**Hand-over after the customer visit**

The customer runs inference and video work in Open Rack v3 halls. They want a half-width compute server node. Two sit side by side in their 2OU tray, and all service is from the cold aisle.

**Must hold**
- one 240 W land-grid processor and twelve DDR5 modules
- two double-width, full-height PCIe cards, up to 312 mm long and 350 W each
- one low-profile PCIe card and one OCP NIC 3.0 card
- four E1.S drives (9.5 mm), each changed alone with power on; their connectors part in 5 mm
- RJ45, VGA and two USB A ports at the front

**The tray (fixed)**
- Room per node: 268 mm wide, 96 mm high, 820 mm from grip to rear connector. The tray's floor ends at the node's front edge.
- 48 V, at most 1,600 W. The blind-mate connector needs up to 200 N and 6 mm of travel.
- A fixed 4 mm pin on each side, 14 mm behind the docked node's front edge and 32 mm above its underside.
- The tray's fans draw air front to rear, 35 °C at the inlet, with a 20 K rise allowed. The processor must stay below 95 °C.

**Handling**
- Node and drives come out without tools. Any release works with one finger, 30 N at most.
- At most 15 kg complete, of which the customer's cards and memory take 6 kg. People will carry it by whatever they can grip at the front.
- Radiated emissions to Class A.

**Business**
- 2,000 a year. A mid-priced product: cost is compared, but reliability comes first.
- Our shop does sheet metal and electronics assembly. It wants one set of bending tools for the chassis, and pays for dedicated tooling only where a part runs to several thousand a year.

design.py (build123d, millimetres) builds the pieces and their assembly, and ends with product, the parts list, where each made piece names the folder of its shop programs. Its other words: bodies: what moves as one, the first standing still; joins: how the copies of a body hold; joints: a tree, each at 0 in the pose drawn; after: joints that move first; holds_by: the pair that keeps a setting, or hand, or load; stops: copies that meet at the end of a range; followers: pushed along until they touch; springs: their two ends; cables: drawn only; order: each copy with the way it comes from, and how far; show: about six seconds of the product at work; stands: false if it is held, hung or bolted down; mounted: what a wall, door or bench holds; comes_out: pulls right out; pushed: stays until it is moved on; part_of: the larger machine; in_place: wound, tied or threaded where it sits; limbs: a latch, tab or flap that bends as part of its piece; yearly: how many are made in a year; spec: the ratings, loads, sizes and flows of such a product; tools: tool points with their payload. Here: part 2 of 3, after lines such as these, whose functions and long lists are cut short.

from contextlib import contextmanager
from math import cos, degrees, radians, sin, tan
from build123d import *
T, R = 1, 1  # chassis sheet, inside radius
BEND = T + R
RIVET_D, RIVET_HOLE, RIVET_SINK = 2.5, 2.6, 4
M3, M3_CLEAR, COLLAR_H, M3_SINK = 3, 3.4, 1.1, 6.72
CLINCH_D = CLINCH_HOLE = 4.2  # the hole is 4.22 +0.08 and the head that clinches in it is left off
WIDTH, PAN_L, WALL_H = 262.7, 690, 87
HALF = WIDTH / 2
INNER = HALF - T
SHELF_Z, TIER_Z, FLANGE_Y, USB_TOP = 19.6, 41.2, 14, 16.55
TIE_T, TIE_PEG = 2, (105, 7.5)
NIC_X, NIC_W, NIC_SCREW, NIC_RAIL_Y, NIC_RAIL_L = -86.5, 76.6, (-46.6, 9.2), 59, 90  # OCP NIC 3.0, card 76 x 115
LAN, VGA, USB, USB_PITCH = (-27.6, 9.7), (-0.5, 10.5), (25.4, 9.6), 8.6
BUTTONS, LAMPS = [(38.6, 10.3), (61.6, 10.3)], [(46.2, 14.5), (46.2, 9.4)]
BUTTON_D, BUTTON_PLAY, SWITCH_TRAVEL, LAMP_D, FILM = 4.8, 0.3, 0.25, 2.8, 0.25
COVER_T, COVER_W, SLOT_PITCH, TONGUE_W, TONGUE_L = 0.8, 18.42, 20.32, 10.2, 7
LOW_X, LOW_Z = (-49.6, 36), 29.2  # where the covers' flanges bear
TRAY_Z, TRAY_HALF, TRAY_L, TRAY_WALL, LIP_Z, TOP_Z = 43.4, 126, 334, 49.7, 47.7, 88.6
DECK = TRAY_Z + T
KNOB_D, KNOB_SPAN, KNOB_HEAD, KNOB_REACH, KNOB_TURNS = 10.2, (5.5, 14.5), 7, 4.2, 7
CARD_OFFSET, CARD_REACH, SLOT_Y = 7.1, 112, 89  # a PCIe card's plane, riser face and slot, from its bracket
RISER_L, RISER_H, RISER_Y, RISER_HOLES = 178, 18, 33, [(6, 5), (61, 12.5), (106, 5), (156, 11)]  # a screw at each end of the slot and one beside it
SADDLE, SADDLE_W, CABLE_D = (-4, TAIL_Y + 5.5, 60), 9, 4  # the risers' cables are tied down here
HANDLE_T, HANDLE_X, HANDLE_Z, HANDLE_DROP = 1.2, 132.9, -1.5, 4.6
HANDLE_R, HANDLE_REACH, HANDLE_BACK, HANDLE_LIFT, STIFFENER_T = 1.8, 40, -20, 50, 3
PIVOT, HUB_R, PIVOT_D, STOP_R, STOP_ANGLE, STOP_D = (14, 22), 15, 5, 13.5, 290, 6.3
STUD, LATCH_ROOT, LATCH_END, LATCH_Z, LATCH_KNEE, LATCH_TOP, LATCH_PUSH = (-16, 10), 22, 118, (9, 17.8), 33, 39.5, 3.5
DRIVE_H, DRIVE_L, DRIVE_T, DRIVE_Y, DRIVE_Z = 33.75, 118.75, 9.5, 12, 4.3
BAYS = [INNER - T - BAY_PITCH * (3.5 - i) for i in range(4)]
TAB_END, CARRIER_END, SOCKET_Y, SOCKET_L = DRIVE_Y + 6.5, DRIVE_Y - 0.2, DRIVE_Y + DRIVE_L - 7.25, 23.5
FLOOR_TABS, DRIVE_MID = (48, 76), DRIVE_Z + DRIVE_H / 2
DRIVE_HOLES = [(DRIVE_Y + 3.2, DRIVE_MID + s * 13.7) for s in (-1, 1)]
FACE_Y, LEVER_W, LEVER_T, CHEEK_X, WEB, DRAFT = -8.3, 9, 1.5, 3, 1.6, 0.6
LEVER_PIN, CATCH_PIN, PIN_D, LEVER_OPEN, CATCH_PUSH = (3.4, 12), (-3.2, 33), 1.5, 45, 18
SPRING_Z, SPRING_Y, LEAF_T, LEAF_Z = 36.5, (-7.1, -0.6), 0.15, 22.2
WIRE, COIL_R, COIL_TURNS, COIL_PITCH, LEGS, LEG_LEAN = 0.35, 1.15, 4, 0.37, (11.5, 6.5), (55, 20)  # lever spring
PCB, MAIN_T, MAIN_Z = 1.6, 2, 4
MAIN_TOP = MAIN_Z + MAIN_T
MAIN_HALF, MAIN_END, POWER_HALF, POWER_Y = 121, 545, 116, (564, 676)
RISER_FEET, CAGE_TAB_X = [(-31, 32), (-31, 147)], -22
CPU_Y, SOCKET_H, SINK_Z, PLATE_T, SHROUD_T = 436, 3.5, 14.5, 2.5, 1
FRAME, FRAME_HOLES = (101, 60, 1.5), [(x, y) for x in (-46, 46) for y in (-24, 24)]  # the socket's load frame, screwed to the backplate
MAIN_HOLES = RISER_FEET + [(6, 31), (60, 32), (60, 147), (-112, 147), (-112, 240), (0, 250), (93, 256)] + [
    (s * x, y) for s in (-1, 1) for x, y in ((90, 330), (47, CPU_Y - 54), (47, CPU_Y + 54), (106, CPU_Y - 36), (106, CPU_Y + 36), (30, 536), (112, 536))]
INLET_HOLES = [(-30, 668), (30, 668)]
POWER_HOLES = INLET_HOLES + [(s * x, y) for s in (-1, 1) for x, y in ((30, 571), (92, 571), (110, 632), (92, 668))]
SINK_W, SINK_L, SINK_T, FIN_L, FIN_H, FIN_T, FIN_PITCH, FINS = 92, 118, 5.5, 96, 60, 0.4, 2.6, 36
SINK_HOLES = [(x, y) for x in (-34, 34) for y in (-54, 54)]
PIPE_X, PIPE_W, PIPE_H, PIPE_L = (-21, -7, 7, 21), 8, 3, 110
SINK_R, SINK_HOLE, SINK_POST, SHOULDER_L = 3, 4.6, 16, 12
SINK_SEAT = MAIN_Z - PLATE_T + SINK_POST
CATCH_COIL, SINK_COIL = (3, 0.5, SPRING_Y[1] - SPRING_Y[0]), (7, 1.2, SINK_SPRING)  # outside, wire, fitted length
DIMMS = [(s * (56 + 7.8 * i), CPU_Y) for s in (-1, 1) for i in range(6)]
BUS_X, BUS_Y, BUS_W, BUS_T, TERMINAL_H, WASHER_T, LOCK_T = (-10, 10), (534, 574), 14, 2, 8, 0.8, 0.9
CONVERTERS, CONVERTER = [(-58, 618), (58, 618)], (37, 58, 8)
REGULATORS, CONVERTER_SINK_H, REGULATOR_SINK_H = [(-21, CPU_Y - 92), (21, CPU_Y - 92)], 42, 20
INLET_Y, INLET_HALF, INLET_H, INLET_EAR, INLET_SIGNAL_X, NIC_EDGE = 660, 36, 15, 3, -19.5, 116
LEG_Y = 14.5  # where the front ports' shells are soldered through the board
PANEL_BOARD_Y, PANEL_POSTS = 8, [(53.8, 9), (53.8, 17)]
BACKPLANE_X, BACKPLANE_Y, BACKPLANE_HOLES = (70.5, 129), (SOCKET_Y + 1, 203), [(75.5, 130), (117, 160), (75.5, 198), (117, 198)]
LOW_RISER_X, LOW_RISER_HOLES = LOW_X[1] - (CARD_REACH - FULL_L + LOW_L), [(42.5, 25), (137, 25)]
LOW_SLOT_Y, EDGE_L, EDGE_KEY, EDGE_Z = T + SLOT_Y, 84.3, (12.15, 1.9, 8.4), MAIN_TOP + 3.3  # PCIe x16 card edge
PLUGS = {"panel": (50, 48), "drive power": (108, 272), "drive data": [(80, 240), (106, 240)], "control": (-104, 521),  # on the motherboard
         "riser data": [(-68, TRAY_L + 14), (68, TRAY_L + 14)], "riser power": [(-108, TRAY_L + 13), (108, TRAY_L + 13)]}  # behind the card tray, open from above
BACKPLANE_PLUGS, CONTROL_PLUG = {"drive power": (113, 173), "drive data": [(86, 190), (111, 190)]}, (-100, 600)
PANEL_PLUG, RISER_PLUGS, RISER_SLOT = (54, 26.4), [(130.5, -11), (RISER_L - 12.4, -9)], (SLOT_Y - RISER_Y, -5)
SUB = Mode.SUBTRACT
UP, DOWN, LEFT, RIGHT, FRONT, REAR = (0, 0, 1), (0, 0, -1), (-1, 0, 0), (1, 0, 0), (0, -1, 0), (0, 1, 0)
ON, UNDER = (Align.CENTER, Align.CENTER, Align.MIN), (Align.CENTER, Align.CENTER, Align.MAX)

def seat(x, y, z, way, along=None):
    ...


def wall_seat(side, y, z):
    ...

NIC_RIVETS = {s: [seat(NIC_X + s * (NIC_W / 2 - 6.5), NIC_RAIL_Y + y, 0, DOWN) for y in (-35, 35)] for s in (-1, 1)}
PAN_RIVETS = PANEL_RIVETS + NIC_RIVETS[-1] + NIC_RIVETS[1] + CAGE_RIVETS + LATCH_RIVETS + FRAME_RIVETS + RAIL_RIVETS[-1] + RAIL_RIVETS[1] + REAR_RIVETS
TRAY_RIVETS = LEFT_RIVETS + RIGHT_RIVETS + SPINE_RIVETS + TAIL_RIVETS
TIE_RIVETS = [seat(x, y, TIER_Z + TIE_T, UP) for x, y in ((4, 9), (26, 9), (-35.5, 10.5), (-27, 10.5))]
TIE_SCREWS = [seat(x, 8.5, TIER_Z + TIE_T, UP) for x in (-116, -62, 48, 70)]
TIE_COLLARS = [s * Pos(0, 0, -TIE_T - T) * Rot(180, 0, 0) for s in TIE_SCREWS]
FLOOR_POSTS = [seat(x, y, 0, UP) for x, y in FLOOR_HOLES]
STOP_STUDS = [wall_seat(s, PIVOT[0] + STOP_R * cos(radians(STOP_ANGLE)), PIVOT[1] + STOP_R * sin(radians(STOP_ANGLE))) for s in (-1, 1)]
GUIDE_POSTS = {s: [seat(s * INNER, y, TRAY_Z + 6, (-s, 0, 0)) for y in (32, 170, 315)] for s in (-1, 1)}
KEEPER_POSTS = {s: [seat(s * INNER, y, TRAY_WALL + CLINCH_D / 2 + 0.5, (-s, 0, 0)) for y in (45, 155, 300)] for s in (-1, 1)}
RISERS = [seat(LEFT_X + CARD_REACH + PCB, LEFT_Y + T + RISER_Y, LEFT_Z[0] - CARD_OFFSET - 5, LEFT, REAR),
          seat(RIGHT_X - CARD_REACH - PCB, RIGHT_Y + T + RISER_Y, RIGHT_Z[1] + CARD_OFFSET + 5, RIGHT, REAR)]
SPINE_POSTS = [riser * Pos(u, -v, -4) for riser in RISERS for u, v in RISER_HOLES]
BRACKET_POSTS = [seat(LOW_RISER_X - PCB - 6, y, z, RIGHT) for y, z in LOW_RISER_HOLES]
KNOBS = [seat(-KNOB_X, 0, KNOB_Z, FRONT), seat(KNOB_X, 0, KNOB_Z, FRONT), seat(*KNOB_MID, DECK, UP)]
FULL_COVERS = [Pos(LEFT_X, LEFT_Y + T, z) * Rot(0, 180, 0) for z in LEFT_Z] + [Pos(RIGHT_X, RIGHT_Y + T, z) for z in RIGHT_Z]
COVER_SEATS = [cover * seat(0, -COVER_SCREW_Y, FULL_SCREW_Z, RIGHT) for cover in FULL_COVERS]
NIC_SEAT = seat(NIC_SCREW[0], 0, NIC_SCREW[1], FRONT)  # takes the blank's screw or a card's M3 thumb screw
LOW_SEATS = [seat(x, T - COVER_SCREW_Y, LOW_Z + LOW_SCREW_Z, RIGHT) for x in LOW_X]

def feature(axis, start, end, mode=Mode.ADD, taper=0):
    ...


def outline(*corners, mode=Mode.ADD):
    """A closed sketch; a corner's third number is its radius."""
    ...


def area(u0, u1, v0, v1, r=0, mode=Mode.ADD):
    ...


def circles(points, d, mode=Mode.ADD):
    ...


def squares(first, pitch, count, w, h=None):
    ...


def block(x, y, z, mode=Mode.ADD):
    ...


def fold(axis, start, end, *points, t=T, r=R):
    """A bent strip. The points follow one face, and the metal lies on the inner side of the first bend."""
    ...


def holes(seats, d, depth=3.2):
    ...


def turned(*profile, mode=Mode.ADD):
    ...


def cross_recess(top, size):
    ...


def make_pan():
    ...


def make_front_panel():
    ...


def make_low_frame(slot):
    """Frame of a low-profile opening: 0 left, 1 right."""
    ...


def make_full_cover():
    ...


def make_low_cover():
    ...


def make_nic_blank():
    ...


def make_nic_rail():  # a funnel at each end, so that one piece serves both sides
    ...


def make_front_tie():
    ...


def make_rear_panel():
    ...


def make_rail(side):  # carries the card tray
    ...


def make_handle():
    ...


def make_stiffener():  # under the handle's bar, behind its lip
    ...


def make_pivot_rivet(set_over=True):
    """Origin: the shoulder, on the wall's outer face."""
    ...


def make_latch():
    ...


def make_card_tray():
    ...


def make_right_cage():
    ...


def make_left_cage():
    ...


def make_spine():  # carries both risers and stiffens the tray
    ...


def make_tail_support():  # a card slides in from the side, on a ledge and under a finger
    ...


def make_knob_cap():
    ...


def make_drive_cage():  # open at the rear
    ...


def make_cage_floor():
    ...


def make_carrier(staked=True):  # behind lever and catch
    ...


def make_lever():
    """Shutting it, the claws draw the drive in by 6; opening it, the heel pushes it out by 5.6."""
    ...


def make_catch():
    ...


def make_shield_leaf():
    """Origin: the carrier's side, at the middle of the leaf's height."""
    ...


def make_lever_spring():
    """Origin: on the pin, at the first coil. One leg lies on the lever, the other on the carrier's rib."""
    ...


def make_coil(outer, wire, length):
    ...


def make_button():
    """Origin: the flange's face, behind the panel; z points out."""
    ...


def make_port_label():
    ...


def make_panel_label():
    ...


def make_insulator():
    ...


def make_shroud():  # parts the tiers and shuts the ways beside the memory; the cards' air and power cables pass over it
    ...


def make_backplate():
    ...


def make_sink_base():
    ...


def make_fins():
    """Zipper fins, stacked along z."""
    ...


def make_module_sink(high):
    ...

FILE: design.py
def make_busbar():
    span = BUS_Y[1] - BUS_Y[0]
    with BuildPart() as bar, feature("Z", 0, BUS_T):
        RectangleRounded(BUS_W, span + BUS_W, 2)
        circles([(0, -span / 2), (0, span / 2)], 4.8, SUB)
    return bar.part


# Boards, bare
def make_board(corners, mounts, t=PCB, more=()):
    with BuildPart() as board, feature("Z", 0, t):
        outline(*corners)
        circles(mounts, M3_CLEAR, SUB)
        for points, d in more:
            circles(points, d, SUB)
    return board.part

def make_motherboard():
    lan, h = (LAN[0] - 9.4, LAN[0] + 9.4), MAIN_HALF
    return make_board([(-44.5, 4.5, 1), (lan[0], 4.5, 1), (lan[0], 19, 1), (lan[1], 19, 1), (lan[1], 2.6, 1), (17.8, 2.6, 1), (17.8, 19, 1), (33, 19, 1), (33, 11.5, 1), (39, 11.5, 1),
                       (39, 19, 1), (68, 19, 1), (68, BACKPLANE_Y[1] + 3, 2), (h, BACKPLANE_Y[1] + 3, 2),
                       (h, MAIN_END, 2), (-h, MAIN_END, 2), (-h, NIC_EDGE, 1), (-44.5, NIC_EDGE, 2)],
                      MAIN_HOLES, MAIN_T, [([(x, CPU_Y + y) for x, y in SINK_HOLES + FRAME_HOLES], SINK_HOLE)])


def make_power_board():
    return make_board([(x, y, 2) for x, y in ((-POWER_HALF, POWER_Y[0]), (POWER_HALF, POWER_Y[0]), (POWER_HALF, POWER_Y[1]), (-POWER_HALF, POWER_Y[1]))], POWER_HOLES, MAIN_T)


def make_backplane():
    """It lies flat behind the cage, so that the drives' air passes between its upright sockets."""
    (left, right), (front, rear) = BACKPLANE_X, BACKPLANE_Y
    return make_board([(left, front, 1), (right, front, 1), (right, rear, 1), (left, rear, 1)], BACKPLANE_HOLES)


def make_panel_board():
    return make_board([(34, 3, 1), (67.5, 3, 1), (67.5, 30, 1), (40, 30, 1), (40, 18, 1), (34, 18, 1)], PANEL_POSTS)


def make_riser():
    return make_board([(0, 0, 1), (RISER_L, 0, 1), (RISER_L, -RISER_H, 1), (0, -RISER_H, 1)], [(u, -v) for u, v in RISER_HOLES])


def make_low_riser():
    """x and y are the node's y and z; the tongue is a PCIe x16 edge."""
    (key, w, deep), a, b, low, neck = EDGE_KEY, LOW_SLOT_Y - EDGE_L / 2, LOW_SLOT_Y + EDGE_L / 2, EDGE_Z, MAIN_TOP + 12
    notch = [(a + key - w / 2, low), (a + key - w / 2, low + deep, 0.9), (a + key + w / 2, low + deep, 0.9), (a + key + w / 2, low)]
    return make_board([(a, low), *notch, (b, low), (b, neck, 0.5), (141.5, neck, 1), (141.5, 41.5, 1), (38, 41.5, 1), (38, neck, 1), (a, neck, 0.5)], LOW_RISER_HOLES)


def make_riser_bracket():
    x = BRACKET_POSTS[0].position.X
    with BuildPart() as bracket:
        block((x, x + T), (RISER_FEET[0][1] - 5, RISER_FEET[1][1] + 5), (MAIN_TOP + BEND, 31))
        for _, y in RISER_FEET:
            fold("Y", y - 5, y + 5, (-26, MAIN_TOP), (x, MAIN_TOP), (x, 20))
        block((x, x + T), (6, 37), (SHELF_Z + 1.4, TIER_Z - 3))
        fold("Y", 6, FLANGE_Y + 1, (x, 35), (x, TIER_Z), (CAGE_TAB_X, TIER_Z))
        holes(TIE_RIVETS[2:], RIVET_HOLE)
        holes([seat(*foot, MAIN_TOP, UP) for foot in RISER_FEET], M3_CLEAR)
        holes(BRACKET_POSTS, CLINCH_HOLE)
    return bracket.part


# Bought parts
def make_screw(d, length, head, high):
    with BuildPart() as screw:
        turned((0, high), (head / 2, high, 0.55 * high), (head / 2, 0), (d / 2, 0), (d / 2, -length), (0, -length))
        cross_recess(high, d)
    return screw.part


def make_socket_screw(length, *head):
    """M3; head: its outline, from the top's rim to the shank."""
    with BuildPart() as screw:
        turned((0, head[0][1]), *head, (M3 / 2, -length), (0, -length))
        with feature("Z", head[0][1], head[0][1] - 1.3, SUB):
            RegularPolygon(1, 6, major_radius=False)
    return screw.part


def make_clinch_nut():
    with BuildPart() as nut:
        turned((M3 / 2, -0.9), (CLINCH_D / 2, -0.9), (CLINCH_D / 2, 0), (STOP_D / 2, 0), (STOP_D / 2, 1.5), (M3 / 2, 1.5))
    return nut.part

def make_cable_tie():
    (x, y, z), w, top = SADDLE, SADDLE_W / 2, SADDLE[2] + 2 * CABLE_D
    with BuildPart() as tie:
        with feature("Y", y - 1.25, y + 1.25):
            area(x - w - 1, x + w + 1, z - T - 1, top + 1, 1)
            area(x - w, x + w, z - T, top, mode=SUB)
        block((x - 2.2, x + 2.2), (y - 2.2, y + 2.2), (top + 0.5, top + 4))
    return tie.part


def make_rivet(grip):
    r = RIVET_D / 2
    with BuildPart() as rivet:
        turned((0, 0), (RIVET_SINK / 2, 0), (r, r - RIVET_SINK / 2), (r, -grip), (1.9, -grip), (1.9, -grip - 0.5, 0.3), (0.9, -grip - 0.5), (0.8, 0.6 - grip), (0, 0.6 - grip))
    return rivet.part


def make_tube(d, length, bore=0):
    with BuildPart() as tube:
        turned((bore / 2, 0), (d / 2, 0), (d / 2, length), (bore / 2, length))
    return tube.part


def make_ferrule():
    with BuildPart() as ferrule:
        turned((1.6, -T), (CLINCH_D / 2, -T), (CLINCH_D / 2, 0), (2.4, 0), (2.4, 10), (1.6, 10))
    return ferrule.part


def make_captive_screw():
    top = KNOB_SPAN[1] + 0.3
    with BuildPart() as screw:
        turned((0, top), (KNOB_HEAD / 2, top, 0.25), (KNOB_HEAD / 2, KNOB_SPAN[0]), (2.5, KNOB_SPAN[0]), (2.5, 10), (M3 / 2, 10), (M3 / 2, -KNOB_REACH), (0, -KNOB_REACH))
        cross_recess(top, 3.6)
    return screw.part


def make_shoulder_screw():
    with BuildPart() as screw:
        turned((0, SHOULDER_L + 3), (3.5, SHOULDER_L + 3), (3.5, SHOULDER_L), (2, SHOULDER_L), (2, 0), (M3 / 2, 0), (M3 / 2, -7), (0, -7))
        with feature("Z", SHOULDER_L + 3, SHOULDER_L + 1.5, SUB):
            RegularPolygon(1, 6, major_radius=False)
    return screw.part


def make_block(w, length, h, slot=None):
    """A part that stands on a board; slot: its width, length, depth and lead-in."""
    with BuildPart() as part:
        Box(w, length, h, align=ON)
        if slot:
            with feature("Z", h, h - slot[2], SUB):
                Rectangle(*slot[:2])
            chamfer(part.faces().sort_by(Axis.Z)[-1].inner_wires()[0].edges(), slot[3])
    return part.part

def make_dimm_socket():  # DDR5, for a module 133.35 long
    with BuildPart() as socket:
        add(make_block(6.3, 142, 6, (1.4, 133.8, 4, 0.8)))
        with feature("Z", 0, 21):
            squares((0, -71), (0, 142), (1, 2), 6.3, 6)
    return socket.part


def make_processor_socket():
    with BuildPart() as socket:
        Box(80, 84, SOCKET_H, align=ON)
        Box(*FRAME, align=ON)
        holes(FRAME_HOLES, SINK_HOLE)
    return socket.part


def make_drive_socket():
    """EDSFF 1C, orthogonal. Origin: behind the slot; z points at the drive."""
    half, low, top = 2.9, MAIN_Z + PCB - DRIVE_MID, 11.95
    with BuildPart() as socket:
        add(make_block(2 * half, 2 * top, 10.5, (1.9, 20.3, 7.6, 1.7)))
        with feature("X", -half, half):
            outline((low, 10.5), (-top, 10.5), (-top, 0), (top, 0), (low + 6, 10.5 - SOCKET_L), (low, 10.5 - SOCKET_L))
    return socket.part


def make_terminal():
    with BuildPart() as terminal:
        Box(10, 10, TERMINAL_H, align=ON)
        holes([(0, 0, TERMINAL_H)], 4, TERMINAL_H - 1)
    return terminal.part


def make_nic_socket():  # OCP NIC 3.0, 4C+, astride the board's edge, offset 0.3
    with BuildPart() as socket:
        block((NIC_X - 34, NIC_X + 34), (NIC_EDGE - 9, NIC_EDGE + 4), (MAIN_Z - 2, MAIN_TOP + 2))
        block((NIC_X - 35, NIC_X + 35), (NIC_EDGE, NIC_EDGE + 4), (MAIN_Z, MAIN_TOP), SUB)
        block((NIC_X - 32.5, NIC_X + 32.5), (NIC_EDGE - 9, NIC_EDGE - 1), (MAIN_Z + 0.4, MAIN_TOP + 0.3), SUB)
        chamfer(socket.faces().sort_by(Axis.Y)[0].inner_wires()[0].edges(), 0.8)
    return socket.part


def make_inlet():
    """Three poles and six signal contacts, between two funnels for the tray's guide pins of 4."""
    face, top, z = PAN_L + 10, MAIN_TOP + INLET_H, MAIN_TOP + INLET_H / 2
    with BuildPart() as inlet:
        block((-25, 25), (INLET_Y, face), (MAIN_TOP, top))
        block((-INLET_HALF, INLET_HALF), (POWER_Y[1], face), (MAIN_TOP, top))
        block((-INLET_HALF, INLET_HALF), (INLET_Y + 2, face), (MAIN_TOP, MAIN_TOP + INLET_EAR))
        with feature("Y", face, PAN_L - 4, SUB):
            squares((-10, z), (10, 0), (3, 1), 4, 10)
            area(INLET_SIGNAL_X - 2.5, INLET_SIGNAL_X + 2.5, z - 4, z + 4)
        chamfer([edge for mouth in inlet.faces().sort_by(Axis.Y)[-1].inner_wires() for edge in mouth.edges()], 1.2)
        with Locations(*[seat(x, face, z, REAR) for x, _ in INLET_HOLES]):
            CounterSinkHole(2.1, 5, 22, 60)
        holes([seat(*at, MAIN_TOP, UP) for at in INLET_HOLES], M3_CLEAR)
    return inlet.part


def make_lan_jack(shield):  # RJ45, plug 11.68 x 6.6, latch up
    x, z = LAN
    with BuildPart() as jack:
        block((x - 8.9, x + 8.9), (0, 18.5), (z - 5.6, z + 5.8))
        block((x - 8, x + 8), (18.5, 24), (MAIN_TOP, z + 5.8))
        block((x - 12, x + 12), (LEG_Y - 0.4, LEG_Y + 2), (MAIN_TOP, MAIN_TOP + 0.4))
        with feature("Y", 0, 14, SUB):
            area(x - 5.95, x + 5.95, z - 4.4, z + 2.45)
            area(x - 3.15, x + 3.15, z, z + 4)
            area(x - 2, x + 2, z, z + 5.3)
        with feature("Y", 0, 0.3, SUB):
            squares((x - 7.2, z + 3.7), (14.4, 0), (2, 1), 1.5, 2.4)
        with feature("Y", 3, 14, SUB):
            squares((x - 3.57, z - 4.4), (1.02, 0), (8, 1), 0.5, 1.6)
        with BuildPart(mode=Mode.PRIVATE) as skin:
            with feature("X", x - 8.9, x + 8.9):
                area(0, 24, z - 2.3, z + 5.8)
                area(0.6, 23.7, z - 2.3, z + 5.5, mode=SUB)
            block((x - 3.2, x + 3.2), (0, 0.6), (z - 2.3, z + 5.5), SUB)
        add(skin.part, mode=Mode.INTERSECT if shield else SUB)
    return jack.part


def vga_face(grow):
    x, z = VGA
    outline((x - 8.3 - grow, z + 3.6 + grow, 2 + grow), (x + 8.3 + grow, z + 3.6 + grow, 2 + grow), (x + 7 + grow, z - 3.6 - grow, 2 + grow), (x - 7 - grow, z - 3.6 - grow, 2 + grow))


def make_vga_shell():  # DE-15, posts 25 apart
    x, z = VGA
    posts = [(x - 12.5, z), (x + 12.5, z)]
    with BuildPart() as shell:
        with feature("Y", T, 2.4):
            area(x - 15.4, x + 15.4, z - 6.2, z + 6.2, 1)
        with feature("Y", -5, T):
            vga_face(0.45)
        with feature("Y", -3.8, T):
            circles(posts, 4.8)
            circles(posts, 2.4, SUB)
        with feature("Y", -5, 2.4, SUB):
            vga_face(0)
    return shell.part


def make_vga_insert():
    x, z = VGA
    with BuildPart() as insert:
        with feature("Y", -5, 2.4):
            vga_face(0)
        block((x - 15, x + 15), (2.4, 12), (MAIN_TOP, z + 6))
        with feature("Y", -5, 0, SUB):
            circles([(x + 2.29 * (i - 2) + (0.57 if j == 0 else -0.57), z + 1.98 * j) for i in range(5) for j in (-1, 0, 1)], 1.1)
    return insert.part


def make_usb_shell():  # two USB A, plug 12 x 4.5
    x, z = USB
    with BuildPart() as shell:
        block((x - 6.7, x + 6.7), (T, 18.5), (z - 7.2, z + 7.2))
        block((x - 6.7, x + 6.7), (18.5, 24), (MAIN_TOP, z + 7.2))
        block((x - 10.2, x + 10.2), (LEG_Y - 0.4, LEG_Y + 2), (MAIN_TOP, MAIN_TOP + 0.4))
        with feature("Y", 0, 9, SUB):
            squares((x, z - USB_PITCH / 2), (0, USB_PITCH), (1, 2), 12.5, 5.1)
        block((x - 6.25, x + 6.25), (9, 10), (z - 6.85, z + 6.85), SUB)
    return shell.part


def make_usb_insert():
    x, z = USB
    with BuildPart() as insert:
        block((x - 6.25, x + 6.25), (9, 10), (z - 6.85, z + 6.85))
        with feature("Y", T, 9):
            squares((x, z + 1.2 - USB_PITCH / 2), (0, USB_PITCH), (1, 2), 11, 1.8)
        with feature("Y", T, 7, SUB):
            squares((x - 3.3, z + 0.3 - USB_PITCH / 2), (2.2, USB_PITCH), (4, 2), 1, 0.8)
    return insert.part


def make_light_pipe():
    with BuildPart() as pipe:
        turned((0, 0.3), (LAMP_D / 2 + 0.15, 0.3, 0.2), (LAMP_D / 2 + 0.15, 0), (LAMP_D / 2, 0), (LAMP_D / 2, -6.6), (0, -6.6))
    return pipe.part


def make_switch():
    with BuildPart() as switch:
        Box(6, 6, 3.5, align=ON)
        holes([(0, 0, 3.5)], 3.7, 1.3)
        with feature("Z", 0, 0.3):
            squares((-2.25, 0), (4.5, 0), (2, 1), 0.7, 9)
    return switch.part


def make_heat_pipe():
    with BuildPart() as pipe, feature("Y", 4 - PIPE_L / 2, PIPE_L / 2 - 4):
        area(-PIPE_W / 2, PIPE_W / 2, 0, PIPE_H, 1.4)
    return pipe.part


def make_drive():  # E1.S, 9.5 thick
    half, end = DRIVE_T / 2, DRIVE_Y + DRIVE_L
    with BuildPart() as drive:
        block((-half, half), (DRIVE_Y, end - 7.5), (DRIVE_Z, DRIVE_Z + DRIVE_H))
        block((-WEB / 2, half), (DRIVE_Y, TAB_END), (DRIVE_Z, DRIVE_Z + DRIVE_H), SUB)
        block((-0.78, 0.78), (end - 7.5, end), (DRIVE_MID - 9.9, DRIVE_MID + 9.9))
        holes([seat(0, *hole, RIGHT) for hole in DRIVE_HOLES], 2, half)
    return drive.part


MAIN = Pos(0, 0, MAIN_Z)
CPU = Pos(0, CPU_Y)
CARRIERS = [Pos(x, 0) for x in BAYS]
PANEL_BOARD = seat(0, PANEL_BOARD_Y + PCB, 0, FRONT, RIGHT)
LOW_RISER = seat(LOW_RISER_X - PCB, 0, 0, RIGHT, REAR)
RIVETS = PAN_RIVETS + TRAY_RIVETS
LATCH_STUD = seat(-HANDLE_X, *STUD, RIGHT)
FRAME_POSTS = [CPU * seat(x, y, MAIN_Z - PLATE_T, UP) for x, y in FRAME_HOLES]
POSTS_4 = FLOOR_POSTS + GUIDE_POSTS[-1] + GUIDE_POSTS[1] + SPINE_POSTS + FRAME_POSTS + [LATCH_STUD]
PANEL_SEATS = [seat(x, 0, z, REAR) for x, z in PANEL_POSTS]
POSTS_8 = KEEPER_POSTS[-1] + KEEPER_POSTS[1] + PANEL_SEATS
SINK_POSTS = [CPU * seat(x, y, MAIN_Z - PLATE_T, UP) for x, y in SINK_HOLES]
BOARD_SCREWS = [seat(*at, MAIN_TOP, UP) for at in MAIN_HOLES + POWER_HOLES if at not in RISER_FEET + INLET_HOLES]
FRAME_SCREWS = [CPU * seat(x, y, MAIN_TOP + FRAME[2], UP) for x, y in FRAME_HOLES]
RISER_SCREWS = [s * Pos(0, 0, 4 + PCB) for s in SPINE_POSTS]
BRACKET_SCREWS = [s * Pos(0, 0, 6 + PCB) for s in BRACKET_POSTS]
PANEL_SCREWS = [s * Pos(0, 0, PANEL_BOARD_Y + PCB) for s in PANEL_SEATS]
BACKPLANE_SCREWS = [seat(*at, MAIN_Z + PCB, UP) for at in BACKPLANE_HOLES]
LOW_SCREW = LOW_SEATS[1] * Pos(0, 0, COVER_T)
SCREWS = BOARD_SCREWS + FRAME_SCREWS + RISER_SCREWS + BRACKET_SCREWS + PANEL_SCREWS + BACKPLANE_SCREWS + [LOW_SCREW]
SHORT_SCREWS = [s * Pos(0, 0, COVER_T) for s in COVER_SEATS]
TERMINALS = [Pos(x, y, MAIN_TOP) for y in BUS_Y for x in BUS_X]
SWITCHES = [PANEL_BOARD * Pos(x, z, PCB) for x, z in BUTTONS]

if __name__ == "__main__":
    rivet, tie_rivet, screw, short_screw = make_rivet(2 * T), make_rivet(T + TIE_T), make_screw(M3, 5, 5.6, 2.4), make_screw(M3, 4, 5.7, 1.65)
    post = {length: make_tube(CLINCH_D, length, M3) for length in (4, 6, 8, SINK_POST)}
    full_cover, low_cover, nic_rail, pivot_rivet, riser, busbar = make_full_cover(), make_low_cover(), make_nic_rail(), make_pivot_rivet(), make_riser(), make_busbar()
    ferrule, captive_screw, knob_cap, button, light_pipe, switch = make_ferrule(), make_captive_screw(), make_knob_cap(), make_button(), make_light_pipe(), make_switch()
    carrier, lever, catch, leaf, lever_spring, drive = make_carrier(), make_lever(), make_catch(), make_shield_leaf(), make_lever_spring(), make_drive()
    pin, drive_screw, catch_spring, sink_spring, plunger = make_tube(PIN_D, 9), make_screw(2, 5, 4, 1.6), make_coil(*CATCH_COIL), make_coil(*SINK_COIL), make_tube(3.5, 1.6)
    pcie_slot, drive_socket, dimm_socket = make_block(7.5, 89, 11, (1.8, 84.7, 7.9, 0.8)), make_drive_socket(), make_dimm_socket()
    terminal, bus_screw, converter = make_terminal(), make_screw(4, 10, 8, 3.1), make_block(*CONVERTER)
    heat_pipe, sink_screw, stop_stud = make_heat_pipe(), make_shoulder_screw(), make_clinch_nut()
    tie_screw = make_socket_screw(6, (M3_SINK / 2, 0), (M3 / 2, (M3 - M3_SINK) / 2))
    assembly = Compound(children=[
        make_pan(),  # Pan-1
        make_front_panel(),  # Front panel-1
        make_low_frame(0),  # Left frame-1
        make_low_frame(1),  # Right frame-1
        Pos(LOW_X[0], T, LOW_Z) * low_cover,  # Left low cover-1
        Pos(LOW_X[1], T, LOW_Z) * low_cover,  # Right low cover-1
        make_nic_blank(),  # NIC blank-1
        *[Pos(NIC_X + s * NIC_W / 2, NIC_RAIL_Y, T) * Rot(0, 0, 90 + s * 90) * nic_rail for s in (-1, 1)],  # NIC rail
        make_front_tie(),  # Front tie-1
        make_rear_panel(),  # Rear panel-1
        make_rail(-1),  # Left rail-1
        make_rail(1),  # Right rail-1
        make_handle(),  # Handle-1
        make_stiffener(),  # Handle stiffener-1
        *[wall_seat(s, *PIVOT) * pivot_rivet for s in (-1, 1)],  # Pivot rivet
        make_latch(),  # Handle latch-1
        make_card_tray(),  # Card tray-1
        make_left_cage(),  # Left card cage-1
        make_right_cage(),  # Right card cage-1
        *[place * full_cover for place in FULL_COVERS],  # Slot cover
        make_spine(),  # Riser spine-1
        make_tail_support(),  # Tail support-1
        make_cable_tie(),  # Cable tie-1
        *[place * ferrule for place in KNOBS],  # Thumb screw ferrule
        *[place * captive_screw for place in KNOBS],  # Thumb screw
        *[place * knob_cap for place in KNOBS],  # Knob cap
        make_drive_cage(),  # Drive cage-1
        make_cage_floor(),  # Cage floor-1
        *[bay * carrier for bay in CARRIERS],  # Carrier
        *[bay * lever for bay in CARRIERS],  # Carrier lever
        *[bay * catch for bay in CARRIERS],  # Carrier catch
        *[bay * seat(-4.5, *at, RIGHT) * pin for bay in CARRIERS for at in (LEVER_PIN, CATCH_PIN)],  # Carrier pin
        *[bay * seat(1.1, *LEVER_PIN, RIGHT, REAR) * lever_spring for bay in CARRIERS],  # Lever spring
        *[bay * seat(0, SPRING_Y[0], SPRING_Z, REAR) * catch_spring for bay in CARRIERS],  # Catch spring
        *[bay * Pos(0, 0, LEAF_Z) * Rot(0, turn, 0) * Pos(DRIVE_T / 2, 0) * leaf for bay in CARRIERS for turn in (0, 180)],  # Shield leaf
        *[bay * drive for bay in CARRIERS],  # Drive
        *[bay * seat(WEB / 2, *at, RIGHT) * drive_screw for bay in CARRIERS for at in DRIVE_HOLES],  # Drive screw
        MAIN * make_backplane(),  # Backplane-1
        *[seat(x, SOCKET_Y + 10.5, DRIVE_MID, FRONT, RIGHT) * drive_socket for x in BAYS],  # Drive socket
        make_port_label(),  # Port label-1
        make_panel_label(),  # Panel label-1
        PANEL_BOARD * make_panel_board(),  # Panel board-1
        *[place * switch for place in SWITCHES],  # Switch
        *[place * Pos(0, 0, 2.7) * plunger for place in SWITCHES],  # Switch plunger
        *[seat(x, T + BUTTON_PLAY, z, FRONT) * button for x, z in BUTTONS],  # Button
        *[seat(x, 0, z, FRONT) * light_pipe for x, z in LAMPS],  # Light pipe
        make_insulator(),  # Insulator-1
        MAIN * make_motherboard(),  # Motherboard-1
        make_lan_jack(False),  # LAN jack-1
        make_lan_jack(True),  # LAN shield-1
        make_vga_shell(),  # VGA shell-1
        make_vga_insert(),  # VGA socket-1
        make_usb_shell(),  # USB socket-1
        make_usb_insert(),  # USB insert-1
        make_nic_socket(),  # NIC socket-1
        *[Pos(x, y, MAIN_TOP) * dimm_socket for x, y in DIMMS],  # DIMM socket
        CPU * Pos(0, 0, MAIN_TOP) * make_processor_socket(),  # Processor socket-1

        CPU * Pos(0, 0, MAIN_TOP + SOCKET_H) * make_block(72, 75.4, SINK_Z - MAIN_TOP - SOCKET_H),  # Processor-1
        CPU * Pos(0, 0, MAIN_Z - PLATE_T) * make_backplate(),  # Backplate-1
        CPU * Pos(0, 0, SINK_Z) * make_sink_base(),  # Sink base-1
        *[CPU * Pos(x, 0, SINK_Z + SINK_T - PIPE_H) * heat_pipe for x in PIPE_X],  # Heat pipe
        CPU * seat((FIN_PITCH - FIN_T - FINS * FIN_PITCH) / 2, 0, SINK_Z + SINK_T, RIGHT, REAR) * make_fins(),  # Sink fins-1
        *[CPU * Pos(x, y, SINK_Z + SINK_T) * sink_spring for x, y in SINK_HOLES],  # Sink spring
        *[CPU * Pos(x, y, SINK_SEAT) * sink_screw for x, y in SINK_HOLES],  # Sink screw
        make_shroud(),  # Air shroud-1
        MAIN * make_power_board(),  # Power board-1
        make_inlet(),  # Power inlet-1
        *[Pos(x, y, MAIN_TOP) * converter for x, y in CONVERTERS],  # Converter
        *[Pos(x, y, MAIN_TOP) * converter for x, y in REGULATORS],  # Regulator
        *[Pos(x, y, MAIN_TOP + CONVERTER[2]) * make_module_sink(CONVERTER_SINK_H) for x, y in CONVERTERS],  # Converter sink
        *[Pos(x, y, MAIN_TOP + CONVERTER[2]) * make_module_sink(REGULATOR_SINK_H) for x, y in REGULATORS],  # Regulator sink
        *[place * terminal for place in TERMINALS],  # Terminal
        *[Pos(x, sum(BUS_Y) / 2, MAIN_TOP + TERMINAL_H) * busbar for x in BUS_X],  # Busbar
        *[place * Pos(0, 0, TERMINAL_H + BUS_T) * make_tube(9, WASHER_T, 4.3) for place in TERMINALS],  # Washer

        *[place * Pos(0, 0, TERMINAL_H + BUS_T + WASHER_T) * make_tube(7.6, LOCK_T, 4.1) for place in TERMINALS],  # Lock washer
        *[place * Pos(0, 0, TERMINAL_H + BUS_T + WASHER_T + LOCK_T) * bus_screw for place in TERMINALS],  # Busbar screw
        *[place * riser for place in RISERS],  # Riser
        LOW_RISER * make_low_riser(),  # Low riser-1
        make_riser_bracket(),  # Riser bracket-1
        *[place * Pos(*RISER_SLOT, PCB) * Rot(0, 0, 90) * pcie_slot for place in RISERS],  # Card slot
        LOW_RISER * Pos(LOW_SLOT_Y, LOW_Z + CARD_OFFSET, PCB) * Rot(0, 0, 90) * pcie_slot,  # Card slot-3
        Pos(LOW_RISER_X - PCB / 2, LOW_SLOT_Y, MAIN_TOP) * pcie_slot,  # Riser slot-1
        *[place * rivet for place in RIVETS],  # Rivet
        *[place * tie_rivet for place in TIE_RIVETS],  # Tie rivet
        *[place * stop_stud for place in STOP_STUDS],  # Stop stud
        *[place * post[4] for place in POSTS_4],  # Standoff
        *[place * post[6] for place in BRACKET_POSTS],  # Bracket standoff
        *[place * post[8] for place in POSTS_8],  # Long standoff
        *[place * post[SINK_POST] for place in SINK_POSTS],  # Sink standoff
        NIC_SEAT * Pos(0, 0, T) * make_socket_screw(5, (2.5, 0.8), (2.5, 0), (M3 / 2, 0)),  # Blank screw-1
        *[place * tie_screw for place in TIE_SCREWS],  # Tie screw
        *[Pos(*at, MAIN_TOP + INLET_EAR) * make_screw(M3, 8, 5.6, 2.4) for at in INLET_HOLES],  # Inlet screw
        *[Pos(*at, MAIN_TOP + T) * make_screw(M3, 6, 5.6, 2.4) for at in RISER_FEET],  # Foot screw
        *[place * screw for place in SCREWS],  # Screw
        *[place * short_screw for place in SHORT_SCREWS],  # Cover screw
    ])
    assembly.location = Pos(0, 0, HANDLE_DROP)


def raised(x, y, z):
    """The handle's lip is the lowest edge."""
    return x, y, z + HANDLE_DROP


def copies(name, count, first=1):
    return [f"{name}-{first + i}" for i in range(count)]


def named(name, every, some):
    return [f"{name}-{i + 1}" for i, place in enumerate(every) if any(place is other for other in some)]


def put(names, way=UP, travel=100):
    return {"put": names.split(", ") if isinstance(names, str) else names, "from": way, "travel": travel}


def fit(name, every, some=None, sign=1):
    """Fasteners go in along their axes, one step for each direction."""
    ways = {}
    for place in some or every:
        ways.setdefault(tuple(round(sign * v) for v in place.z_axis.direction), []).append(place)
    return [put(named(name, every, places), way, 12) for way, places in ways.items()]


def made(name, material, finish, folder=None, **more):
    return {name: {"folder": folder or name.lower().replace(" ", "_"), "material": material, "finish": finish, **more}}


def bought(name, what, material, finish, grams, **more):
    return {name: {"bought": what, "material": material, "finish": finish, "grams": grams, **more}}


def thread(male, d, start, end):
    return [{"male": male, "d": d, "pitch": {2: 0.4, 3: 0.5, 4: 0.7}[d], "from": start, "to": end}]


def tapped(seats, start, end):
    return [t for s in seats for t in thread(False, M3, (s * Pos(0, 0, start)).position, (s * Pos(0, 0, end)).position)]


def cable(d, *through):
    return {"d": d, "finish": "black rubber", "through": [[body, raised(*at), way] for body, at, way in through]}


def plug(at, high, way=DOWN):
    return "chassis", (*at, MAIN_TOP + high), way


def tied(column, row):
    x, y, z = SADDLE
    return "card tray", (x + column * CABLE_D / 2, y, z + (row + 0.5) * CABLE_D), REAR


def on_riser(place, u, v, high):
    return "card tray", (place * Pos(u, v, PCB + high)).position, REAR


def group(name, steps, path=((0, 0, 100),), **more):
    """Built aside, then put in along the path."""
    return [{"group": name, "steps": steps}, {"put": ["@" + name], "path": path, **more}]


STEEL, ZINC, BLACK, V0 = "galvanised steel DX51D", "zinc steel", "#26262a plastic", "PC-ABS V0"
CAPTIVE, SWITCH = "captive panel screw M3, self-clinching", "push switch for boards, 6 square, 4.3 high, 1.6 N"
LAN_JACK, VGA_SOCKET, USB_SOCKET = "RJ45 jack, shielded, sunk in the board", "DE-15 socket, right angle", "USB 3 type A socket, two high, sunk in the board"
DRIVES, THUMBS, PUSHES = (1, 2, 3, 4), ("left screw", "right screw", "middle screw"), ("power button", "locate button")
LEG_TIPS = [(LEVER_PIN[0] + s * (COIL_R * cos(radians(a)) + leg * sin(radians(a))), LEVER_PIN[1] + leg * cos(radians(a)) - COIL_R * sin(radians(a)))
            for s, a, leg in zip((-1, 1), LEG_LEAN, LEGS)]
ON_MOTHERBOARD = ["LAN jack-1", "VGA socket-1", "USB socket-1", "NIC socket-1", "Processor socket-1", "Riser slot-1", *copies("DIMM socket", 12), *copies("Regulator", 2), *copies("Terminal", 2)]
ON_POWER_BOARD = ["Power inlet-1", *copies("Converter", 2), *copies("Terminal", 2, 3)]

product = {
    "name": "ORv3 2OU half-width compute server node", "yearly": 2000, "stands": False, "mounted": ["Pan-1"], "part_of": "Open Rack v3 2OU two-node tray",
    # The pan is not bolted: it slides in the tray, where the handle's forks hold it on two pins
    "pieces": {
        **{k: v for name in ("Pan", "NIC blank", "Rear panel", "Card tray", "Slot cover", "Riser spine", "Tail support", "Drive cage", "Cage floor",
                             "Riser bracket", "Backplate") for k, v in made(name, STEEL, ZINC).items()},
        **made("Front panel", STEEL, ZINC, threads=tapped([NIC_SEAT], 0, -T - COLLAR_H) + tapped(TIE_COLLARS[2:], -T, COLLAR_H)),
        **made("Left frame", STEEL, ZINC, threads=tapped(TIE_COLLARS[:2], -T, COLLAR_H)),
        **made("Right frame", STEEL, ZINC, threads=tapped(LOW_SEATS[1:], 0, -T - COLLAR_H)),
        **made("Front tie", STEEL, ZINC, threads=tapped(KNOBS[2:], TIER_Z - DECK + TIE_T, TIER_Z - DECK - COLLAR_H)),
        **made("Left rail", STEEL, ZINC, threads=tapped(KNOBS[:1], -T, -2 * T - COLLAR_H)),
        **made("Right rail", STEEL, ZINC, threads=tapped(KNOBS[1:2], -T, -2 * T - COLLAR_H)),
        **made("Left card cage", STEEL, ZINC, threads=tapped(COVER_SEATS[:2], 0, -T - COLLAR_H)),
        **made("Right card cage", STEEL, ZINC, threads=tapped(COVER_SEATS[2:], 0, -T - COLLAR_H)),
        **made("Left low cover", STEEL, ZINC, "low_cover"), **made("Right low cover", STEEL, "nickel", "low_cover"),
        **made("NIC rail", V0, BLACK), **made("Pivot rivet", "mild steel S235", ZINC, set=True), **made("Handle latch", "stainless spring steel 301", "stainless steel"),
        **made("Handle", "structural steel S355", ZINC), **made("Handle stiffener", "structural steel S355", ZINC),
        **made("Knob cap", V0, "#45a5ee plastic"), **made("Carrier", V0, BLACK, set=True), **made("Carrier lever", V0, BLACK), **made("Carrier catch", V0, BLACK),
        **made("Lever spring", "spring steel", "spring steel", flexible=True), **made("Catch spring", "spring steel", "spring steel"), **made("Sink spring", "spring steel", "spring steel"),
        **made("Shield leaf", "stainless spring steel 301", "stainless steel", flexible=True), **made("Button", "PC", "#6b7a90 plastic"),
        **made("Port label", "PC", "#1458c8 plastic"), **made("Panel label", "PC", "#37373c plastic"), **made("Insulator", "PC V0", BLACK), **made("Air shroud", "PC V0", "clear"),
        **made("Sink base", "copper", "copper"), **made("Sink fins", "aluminium 1050-H14", "nickel"), **made("Busbar", "copper", "tin"),
        **made("Converter sink", "aluminium 6063-T6", "aluminium"), **made("Regulator sink", "aluminium 6063-T6", "aluminium"),
        **{k: v for name in ("Motherboard", "Power board", "Backplane", "Panel board", "Riser", "Low riser") for k, v in made(name, "FR4", "green").items()},
        "Screw": {"bought": "ISO7045 M3x5"}, "Cover screw": {"bought": "ISO7380 M3x4", "finish": ZINC}, "Drive screw": {"bought": "ISO7045 M2x5"}, "Foot screw": {"bought": "ISO7045 M3x6"},
        "Inlet screw": {"bought": "ISO7045 M3x8"}, "Tie screw": {"bought": "ISO10642 M3x6", "finish": ZINC},
        "Busbar screw": {"bought": "ISO7045 M4x10"}, "Washer": {"bought": "ISO7089 M4"}, **bought("Lock washer", "spring lock washer M4, DIN 127 B, 4.1 x 7.6 x 0.9", "steel", ZINC, 0.19),
        "Stop stud": {"bought": "CLINCH M3"}, "Standoff": {"bought": "STANDOFF M3x4"}, "Bracket standoff": {"bought": "STANDOFF M3x6"}, "Long standoff": {"bought": "STANDOFF M3x8"},
        "Sink standoff": {"bought": "STANDOFF M3x16"},
        **bought("Carrier pin", "hardened pin 1.5 x 9, knurled in the middle", "stainless steel 420", "stainless steel", 0.12),
        **bought("Rivet", "countersunk semi-tubular rivet 2.5 x 3.5, as set", "steel", ZINC, 0.12, set=True),
        **bought("Tie rivet", "countersunk semi-tubular rivet 2.5 x 4.5, as set", "steel", ZINC, 0.16, set=True),
        **bought("Blank screw", "wafer head socket screw M3 x 5, head 5 x 0.8", "steel", ZINC, 0.35, threads=thread(True, 3, (0, 0, 0), (0, 0, -5))),
        **bought("Cable tie", "cable tie 2.5 x 100, nylon, 80 N", "PA6", BLACK, 0.3, flexible=True),
        **bought("Thumb screw ferrule", CAPTIVE, "steel", ZINC, 0.8), **bought("Thumb screw", CAPTIVE, "steel", "nickel", 2.8, threads=thread(True, 3, (0, 0, 2), (0, 0, -KNOB_REACH))),
        **bought("Sink screw", "shoulder screw 4 x 12, M3, 12.9", "alloy steel 12.9", "blackened steel", 2.3, threads=thread(True, 3, (0, 0, -1.5), (0, 0, -7))),
        **bought("Heat pipe", "heat pipe 6 x 102, flattened to 3", "copper", "copper", 10),
        **bought("Drive", "E1.S NVMe drive 9.5 mm, 12 V 20 W", "aluminium", "dark grey paint", 70,  # the customer's, though screwed in its carrier
                 threads=[t for at in DRIVE_HOLES for t in thread(False, 2, (-WEB / 2, *at), (-DRIVE_T / 2, *at))]),
        **bought("Processor", "processor 240 W, land grid 72 x 75.4", "copper", "nickel", 110, prop=True),
        **bought("Processor socket", "land grid socket, 6096 contacts, with a bolted steel load frame of 1000 N", "LCP", BLACK, 120),
        **bought("DIMM socket", "DDR5 DIMM socket, 288 contacts", "LCP", "#2050a0 plastic", 9),
        **bought("Drive socket", "EDSFF 1C card edge connector, orthogonal, with board locks", "LCP", BLACK, 5), **bought("NIC socket", "OCP NIC 3.0 4C+ straddle connector", "LCP", BLACK, 7),
        **bought("Card slot", "PCIe x16 card edge connector", "LCP", BLACK, 9), **bought("Riser slot", "PCIe x16 card edge connector", "LCP", BLACK, 9),
        **bought("LAN jack", LAN_JACK, "PBT", BLACK, 5), **bought("LAN shield", LAN_JACK, "brass", "nickel", 0.4),
        **bought("VGA shell", VGA_SOCKET, "steel", "nickel", 4), **bought("VGA socket", VGA_SOCKET, "PBT", "#3a62d0 plastic", 5),
        **bought("USB socket", USB_SOCKET, "steel", "nickel", 5), **bought("USB insert", USB_SOCKET, "PBT", "#0a78d8 plastic", 0.3),
        **bought("Switch", SWITCH, "PA6", BLACK, 0.25), **bought("Switch plunger", SWITCH, "POM", "grey plastic", 0.03),
        **bought("Light pipe", "press-fit light pipe 6.6 long, 2.8 over its crush ribs", "PC", "#2a3038 plastic", 0.05),
        **bought("Power inlet", "blind-mate power and signal connector 48 V 50 A, earth first, sense last, for a half with guide pins and float 2", "PBT", BLACK, 50),
        **bought("Converter", "bus converter module 48 V to 12 V 67 A, loss 25 W", "FR4", "dark grey paint", 70),
        **bought("Regulator", "multi-phase regulator module 12 V to 1.1 V 130 A, loss 12 W", "FR4", "dark grey paint", 60),
        **bought("Terminal", "power terminal M4, 100 A", "brass", "tin", 6, threads=thread(False, 4, (0, 0, TERMINAL_H), (0, 0, 1))),
    },
    "bodies": {
        "chassis": ["Pan-1"],
        "handle": ["Handle-1", "Handle stiffener-1", *named("Standoff", POSTS_4, [LATCH_STUD])],
        "card tray": ["Card tray-1", "Left card cage-1", "Right card cage-1", "Riser spine-1", "Tail support-1", "Cable tie-1", *copies("Slot cover", 4), *copies("Cover screw", 4), *copies("Riser", 2),
                      *copies("Card slot", 2), *copies("Thumb screw ferrule", 3), *named("Rivet", RIVETS, TRAY_RIVETS), *named("Standoff", POSTS_4, SPINE_POSTS), *named("Screw", SCREWS, RISER_SCREWS)],
        **{name: [f"Thumb screw-{n}", f"Knob cap-{n}"] for n, name in enumerate(THUMBS, 1)},
        **{name: [f"Button-{n}"] for n, name in enumerate(PUSHES, 1)}, **{f"plunger {n}": [f"Switch plunger-{n}"] for n in (1, 2)},
        **{f"carrier {n}": [f"Carrier-{n}", f"Drive-{n}", f"Lever spring-{n}", f"Catch spring-{n}", *[c for name in ("Carrier pin", "Drive screw", "Shield leaf") for c in copies(name, 2, 2 * n - 1)]]
           for n in DRIVES},
        **{f"lever {n}": [f"Carrier lever-{n}"] for n in DRIVES}, **{f"catch {n}": [f"Carrier catch-{n}"] for n in DRIVES},
    },
    "joins": [
        # Standoffs and ferrules hold by the sheet that is pressed into their groove, not by interference
        *[[c, piece, "press"] for piece, name, every, some in (
            ("Pan-1", "Standoff", POSTS_4, FLOOR_POSTS), ("Pan-1", "Stop stud", STOP_STUDS, STOP_STUDS), ("Handle-1", "Standoff", POSTS_4, [LATCH_STUD]),
            ("Backplate-1", "Standoff", POSTS_4, FRAME_POSTS),
            ("Left rail-1", "Standoff", POSTS_4, GUIDE_POSTS[-1]), ("Right rail-1", "Standoff", POSTS_4, GUIDE_POSTS[1]), ("Riser spine-1", "Standoff", POSTS_4, SPINE_POSTS),
            ("Left rail-1", "Long standoff", POSTS_8, KEEPER_POSTS[-1]), ("Right rail-1", "Long standoff", POSTS_8, KEEPER_POSTS[1]), ("Front panel-1", "Long standoff", POSTS_8, PANEL_SEATS),
            ("Riser bracket-1", "Bracket standoff", BRACKET_POSTS, BRACKET_POSTS), ("Backplate-1", "Sink standoff", SINK_POSTS, SINK_POSTS), ("Card tray-1", "Thumb screw ferrule", KNOBS, KNOBS))
          for c in named(name, every, some)],
        ["Handle stiffener-1", "Handle-1", "weld"],  # ten spots, before plating
        *[[c, "Front panel-1", "press"] for c in copies("Light pipe", 2)], *[[c, "Pan-1", "stake"] for c in copies("Pivot rivet", 2)],
        ["Port label-1", "Front panel-1", "glue"], ["Panel label-1", "Front panel-1", "glue"], ["Insulator-1", "Pan-1", "glue"], ["Backplate-1", "Motherboard-1", "glue"],  # adhesive films; the backplate's insulates it and isn't drawn
        *[[f"Knob cap-{n}", f"Thumb screw-{n}", "overmould"] for n in (1, 2, 3)],
        *[[c, f"Carrier-{n}", how] for n in DRIVES for name, how in (("Carrier pin", "press"), ("Shield leaf", "stake")) for c in copies(name, 2, 2 * n - 1)],
        *[[c, board, "solder"] for board, parts in (("Motherboard-1", ON_MOTHERBOARD), ("Power board-1", ON_POWER_BOARD), ("Backplane-1", copies("Drive socket", 4)), ("Panel board-1", copies("Switch", 2)),
                                                    ("Riser-1", ["Card slot-1"]), ("Riser-2", ["Card slot-2"]), ("Low riser-1", ["Card slot-3"]), ("Sink base-1", ["Sink fins-1", *copies("Heat pipe", 4)])) for c in parts],
        *[[f"{module} sink-{n}", f"{module}-{n}", "glue"] for module in ("Converter", "Regulator") for n in (1, 2)],  # thermal adhesive
        ["Air shroud-1", "Left rail-1", "rests"], ["Air shroud-1", "Right rail-1", "rests"], ["Cable tie-1", "Tail support-1", "tie"],
        # The socket's load frame, screwed to the backplate, presses the processor on its contacts, and four springs press the sink on it, over thermal paste
        ["Processor-1", "Processor socket-1", "rests"], ["Sink base-1", "Processor-1", "rests"],
    ],
    "limbs": [{"name": "latch", "of": "Handle latch-1", "box": [(-HALF, -HANDLE_REACH, 0), (-120, LATCH_ROOT, TIER_Z)], "at": (-INNER, LATCH_ROOT, 13), "axis": UP, "range": [0, LATCH_PUSH]}],

    "joints": [
        {"name": "handle", "type": "hinge", "on": "chassis", "moves": "handle", "at": raised(0, *PIVOT), "axis": LEFT, "range": [0, HANDLE_LIFT], "after": {"latch": LATCH_PUSH},
         "holds_by": ["Handle latch-1", *named("Standoff", POSTS_4, [LATCH_STUD])]},
        # The risers' cables are unplugged from above, behind the tray, and come out with it
        {"name": "card tray", "type": "slide", "on": "chassis", "moves": "card tray", "at": raised(0, 0, TRAY_Z), "axis": FRONT, "range": [0, TRAY_L], "comes_out": True,
         "after": {name: 360 * KNOB_TURNS for name in THUMBS}},
        # The threads are in the rails and the tie; out of them, the screws stay captive on the tray
        *[{"name": name, "type": "screw", "on": "card tray", "moves": name, "at": raised(*place.position), "axis": place.z_axis.direction, "pitch": 0.5, "range": [0, 360 * KNOB_TURNS], "comes_out": True}
          for name, place in zip(THUMBS, KNOBS)],
        *[{"name": body, "type": "slide", "on": "chassis", "moves": body, "at": raised(x, 0, z), "axis": REAR, "range": [-play, SWITCH_TRAVEL]}
          for n, (x, z) in enumerate(BUTTONS) for body, play in ((PUSHES[n], BUTTON_PLAY), (f"plunger {n + 1}", 0))],
        *[joint for n, x in zip(DRIVES, BAYS) for joint in (
            {"name": f"carrier {n}", "type": "slide", "on": "chassis", "moves": f"carrier {n}", "at": raised(x, 0, DRIVE_MID), "axis": FRONT, "range": [0, DRIVE_Y + DRIVE_L + 4], "comes_out": True,
             "after": {f"catch {n}": CATCH_PUSH, f"lever {n}": LEVER_OPEN}},
            {"name": f"lever {n}", "type": "hinge", "on": f"carrier {n}", "moves": f"lever {n}", "at": raised(x, *LEVER_PIN), "axis": RIGHT, "range": [0, LEVER_OPEN],
             "after": {f"catch {n}": CATCH_PUSH}, "holds_by": [f"Carrier catch-{n}", f"Carrier lever-{n}"]},
            {"name": f"catch {n}", "type": "hinge", "on": f"carrier {n}", "moves": f"catch {n}", "at": raised(x, *CATCH_PIN), "axis": LEFT, "range": [0, CATCH_PUSH]})],
    ],
    "stops": [{"joint": "handle", "at": HANDLE_LIFT, "between": ["Handle-1", "Stop stud-1"]},
              *[{"joint": f"{part} {n}", "at": end, "between": [f"Carrier {part}-{n}", f"Carrier-{n}"]} for n in DRIVES for part, end in (("lever", LEVER_OPEN), ("catch", CATCH_PUSH))]],
    "followers": [{"joint": f"plunger {n}", "between": [f"Switch plunger-{n}", f"Button-{n}"], "toward": -1} for n in (1, 2)]
                 + [{"joint": f"carrier {n}", "between": [f"Carrier lever-{n}", "Cage floor-1"], "pushed": True} for n in DRIVES],  # heel and claws lever the carrier out and in
    "springs": [spring for n, x in zip(DRIVES, BAYS) for spring in (
        {"copy": f"Lever spring-{n}", "from": [f"lever {n}", raised(x + 0.8, *LEG_TIPS[0])], "to": [f"carrier {n}", raised(x + 3, *LEG_TIPS[1])]},
        {"copy": f"Catch spring-{n}", "from": [f"catch {n}", raised(x, SPRING_Y[0], SPRING_Z)], "to": [f"carrier {n}", raised(x, SPRING_Y[1], SPRING_Z)]})],

    "cables": [  # plugs are left off, and so is the loose power cable for a graphics card
        cable(2, ("chassis", (PANEL_BOARD * Pos(*PANEL_PLUG, PCB + 1.5) * Pos(0, 3, 0)).position, UP), ("chassis", (PANEL_PLUG[0], FLANGE_Y, 35), REAR), plug(PLUGS["panel"], 4.3)),
        cable(2, plug(PLUGS["control"], 4.3, UP), ("chassis", (-102, MAIN_END + 15, 22), REAR), plug(CONTROL_PLUG, 4.3)),
        cable(CABLE_D, plug(BACKPLANE_PLUGS["drive power"], 8.1, UP), ("chassis", (117, 222, 36), REAR), plug(PLUGS["drive power"], 8.5)),
        *[cable(CABLE_D, plug(start, 5.6, UP), ("chassis", ((start[0] + end[0]) / 2, (start[1] + end[1]) / 2, 32), REAR), plug(end, 6))
          for start, end in zip(BACKPLANE_PLUGS["drive data"], PLUGS["drive data"])],
        # The risers' cables run rearward between the cards, through the tie on the tail support, and down behind the tray
        *[cable(CABLE_D, on_riser(place, *RISER_PLUGS[0], 6), on_riser(place, *RISER_PLUGS[1], 12), tied(s, 0), ("chassis", (s * 40, end[1] + 3, 48), (s, 0, -0.4)), plug(end, 6))
          for s, place, end in zip((-1, 1), RISERS, PLUGS["riser data"])],
        *[cable(CABLE_D, on_riser(place, RISER_L, RISER_PLUGS[1][1], 4), tied(s, 1), ("chassis", (s * 60, end[1] + 8, 58), (s, 0, -0.3)), plug(end, 8.5))
          for s, place, end in zip((-1, 1), RISERS, PLUGS["riser power"])],
    ],
    "spec": {
        "size": [2 * HANDLE_X, 740, 93.4], "grams": 7200, "volts": 48, "watts": 1600, "amps": {"Busbar-1": 60, "Busbar-2": 60},
        "mates": [["Drive cage-1", "E1.S bay"], ["Drive-1", "E1.S"], ["NIC rail-1", "OCP NIC bay"], ["LAN jack-1", "RJ45 jack"], ["Slot cover-1", "PCIe bracket"]],
        "swap": {"pull": FRONT, "grip": "Handle-1", "release": "latch", "tools": False}, "air": {"in": FRONT, "watts": 1600, "rise": 20, "inlet": 35, "m_s": 3},
    },
    "order": [
        put("Pan-1"), *fit("Standoff", POSTS_4, FLOOR_POSTS, -1), *fit("Stop stud", STOP_STUDS), put("Insulator-1"),
        put(copies("NIC rail", 2)), *fit("Rivet", RIVETS, NIC_RIVETS[-1] + NIC_RIVETS[1]),
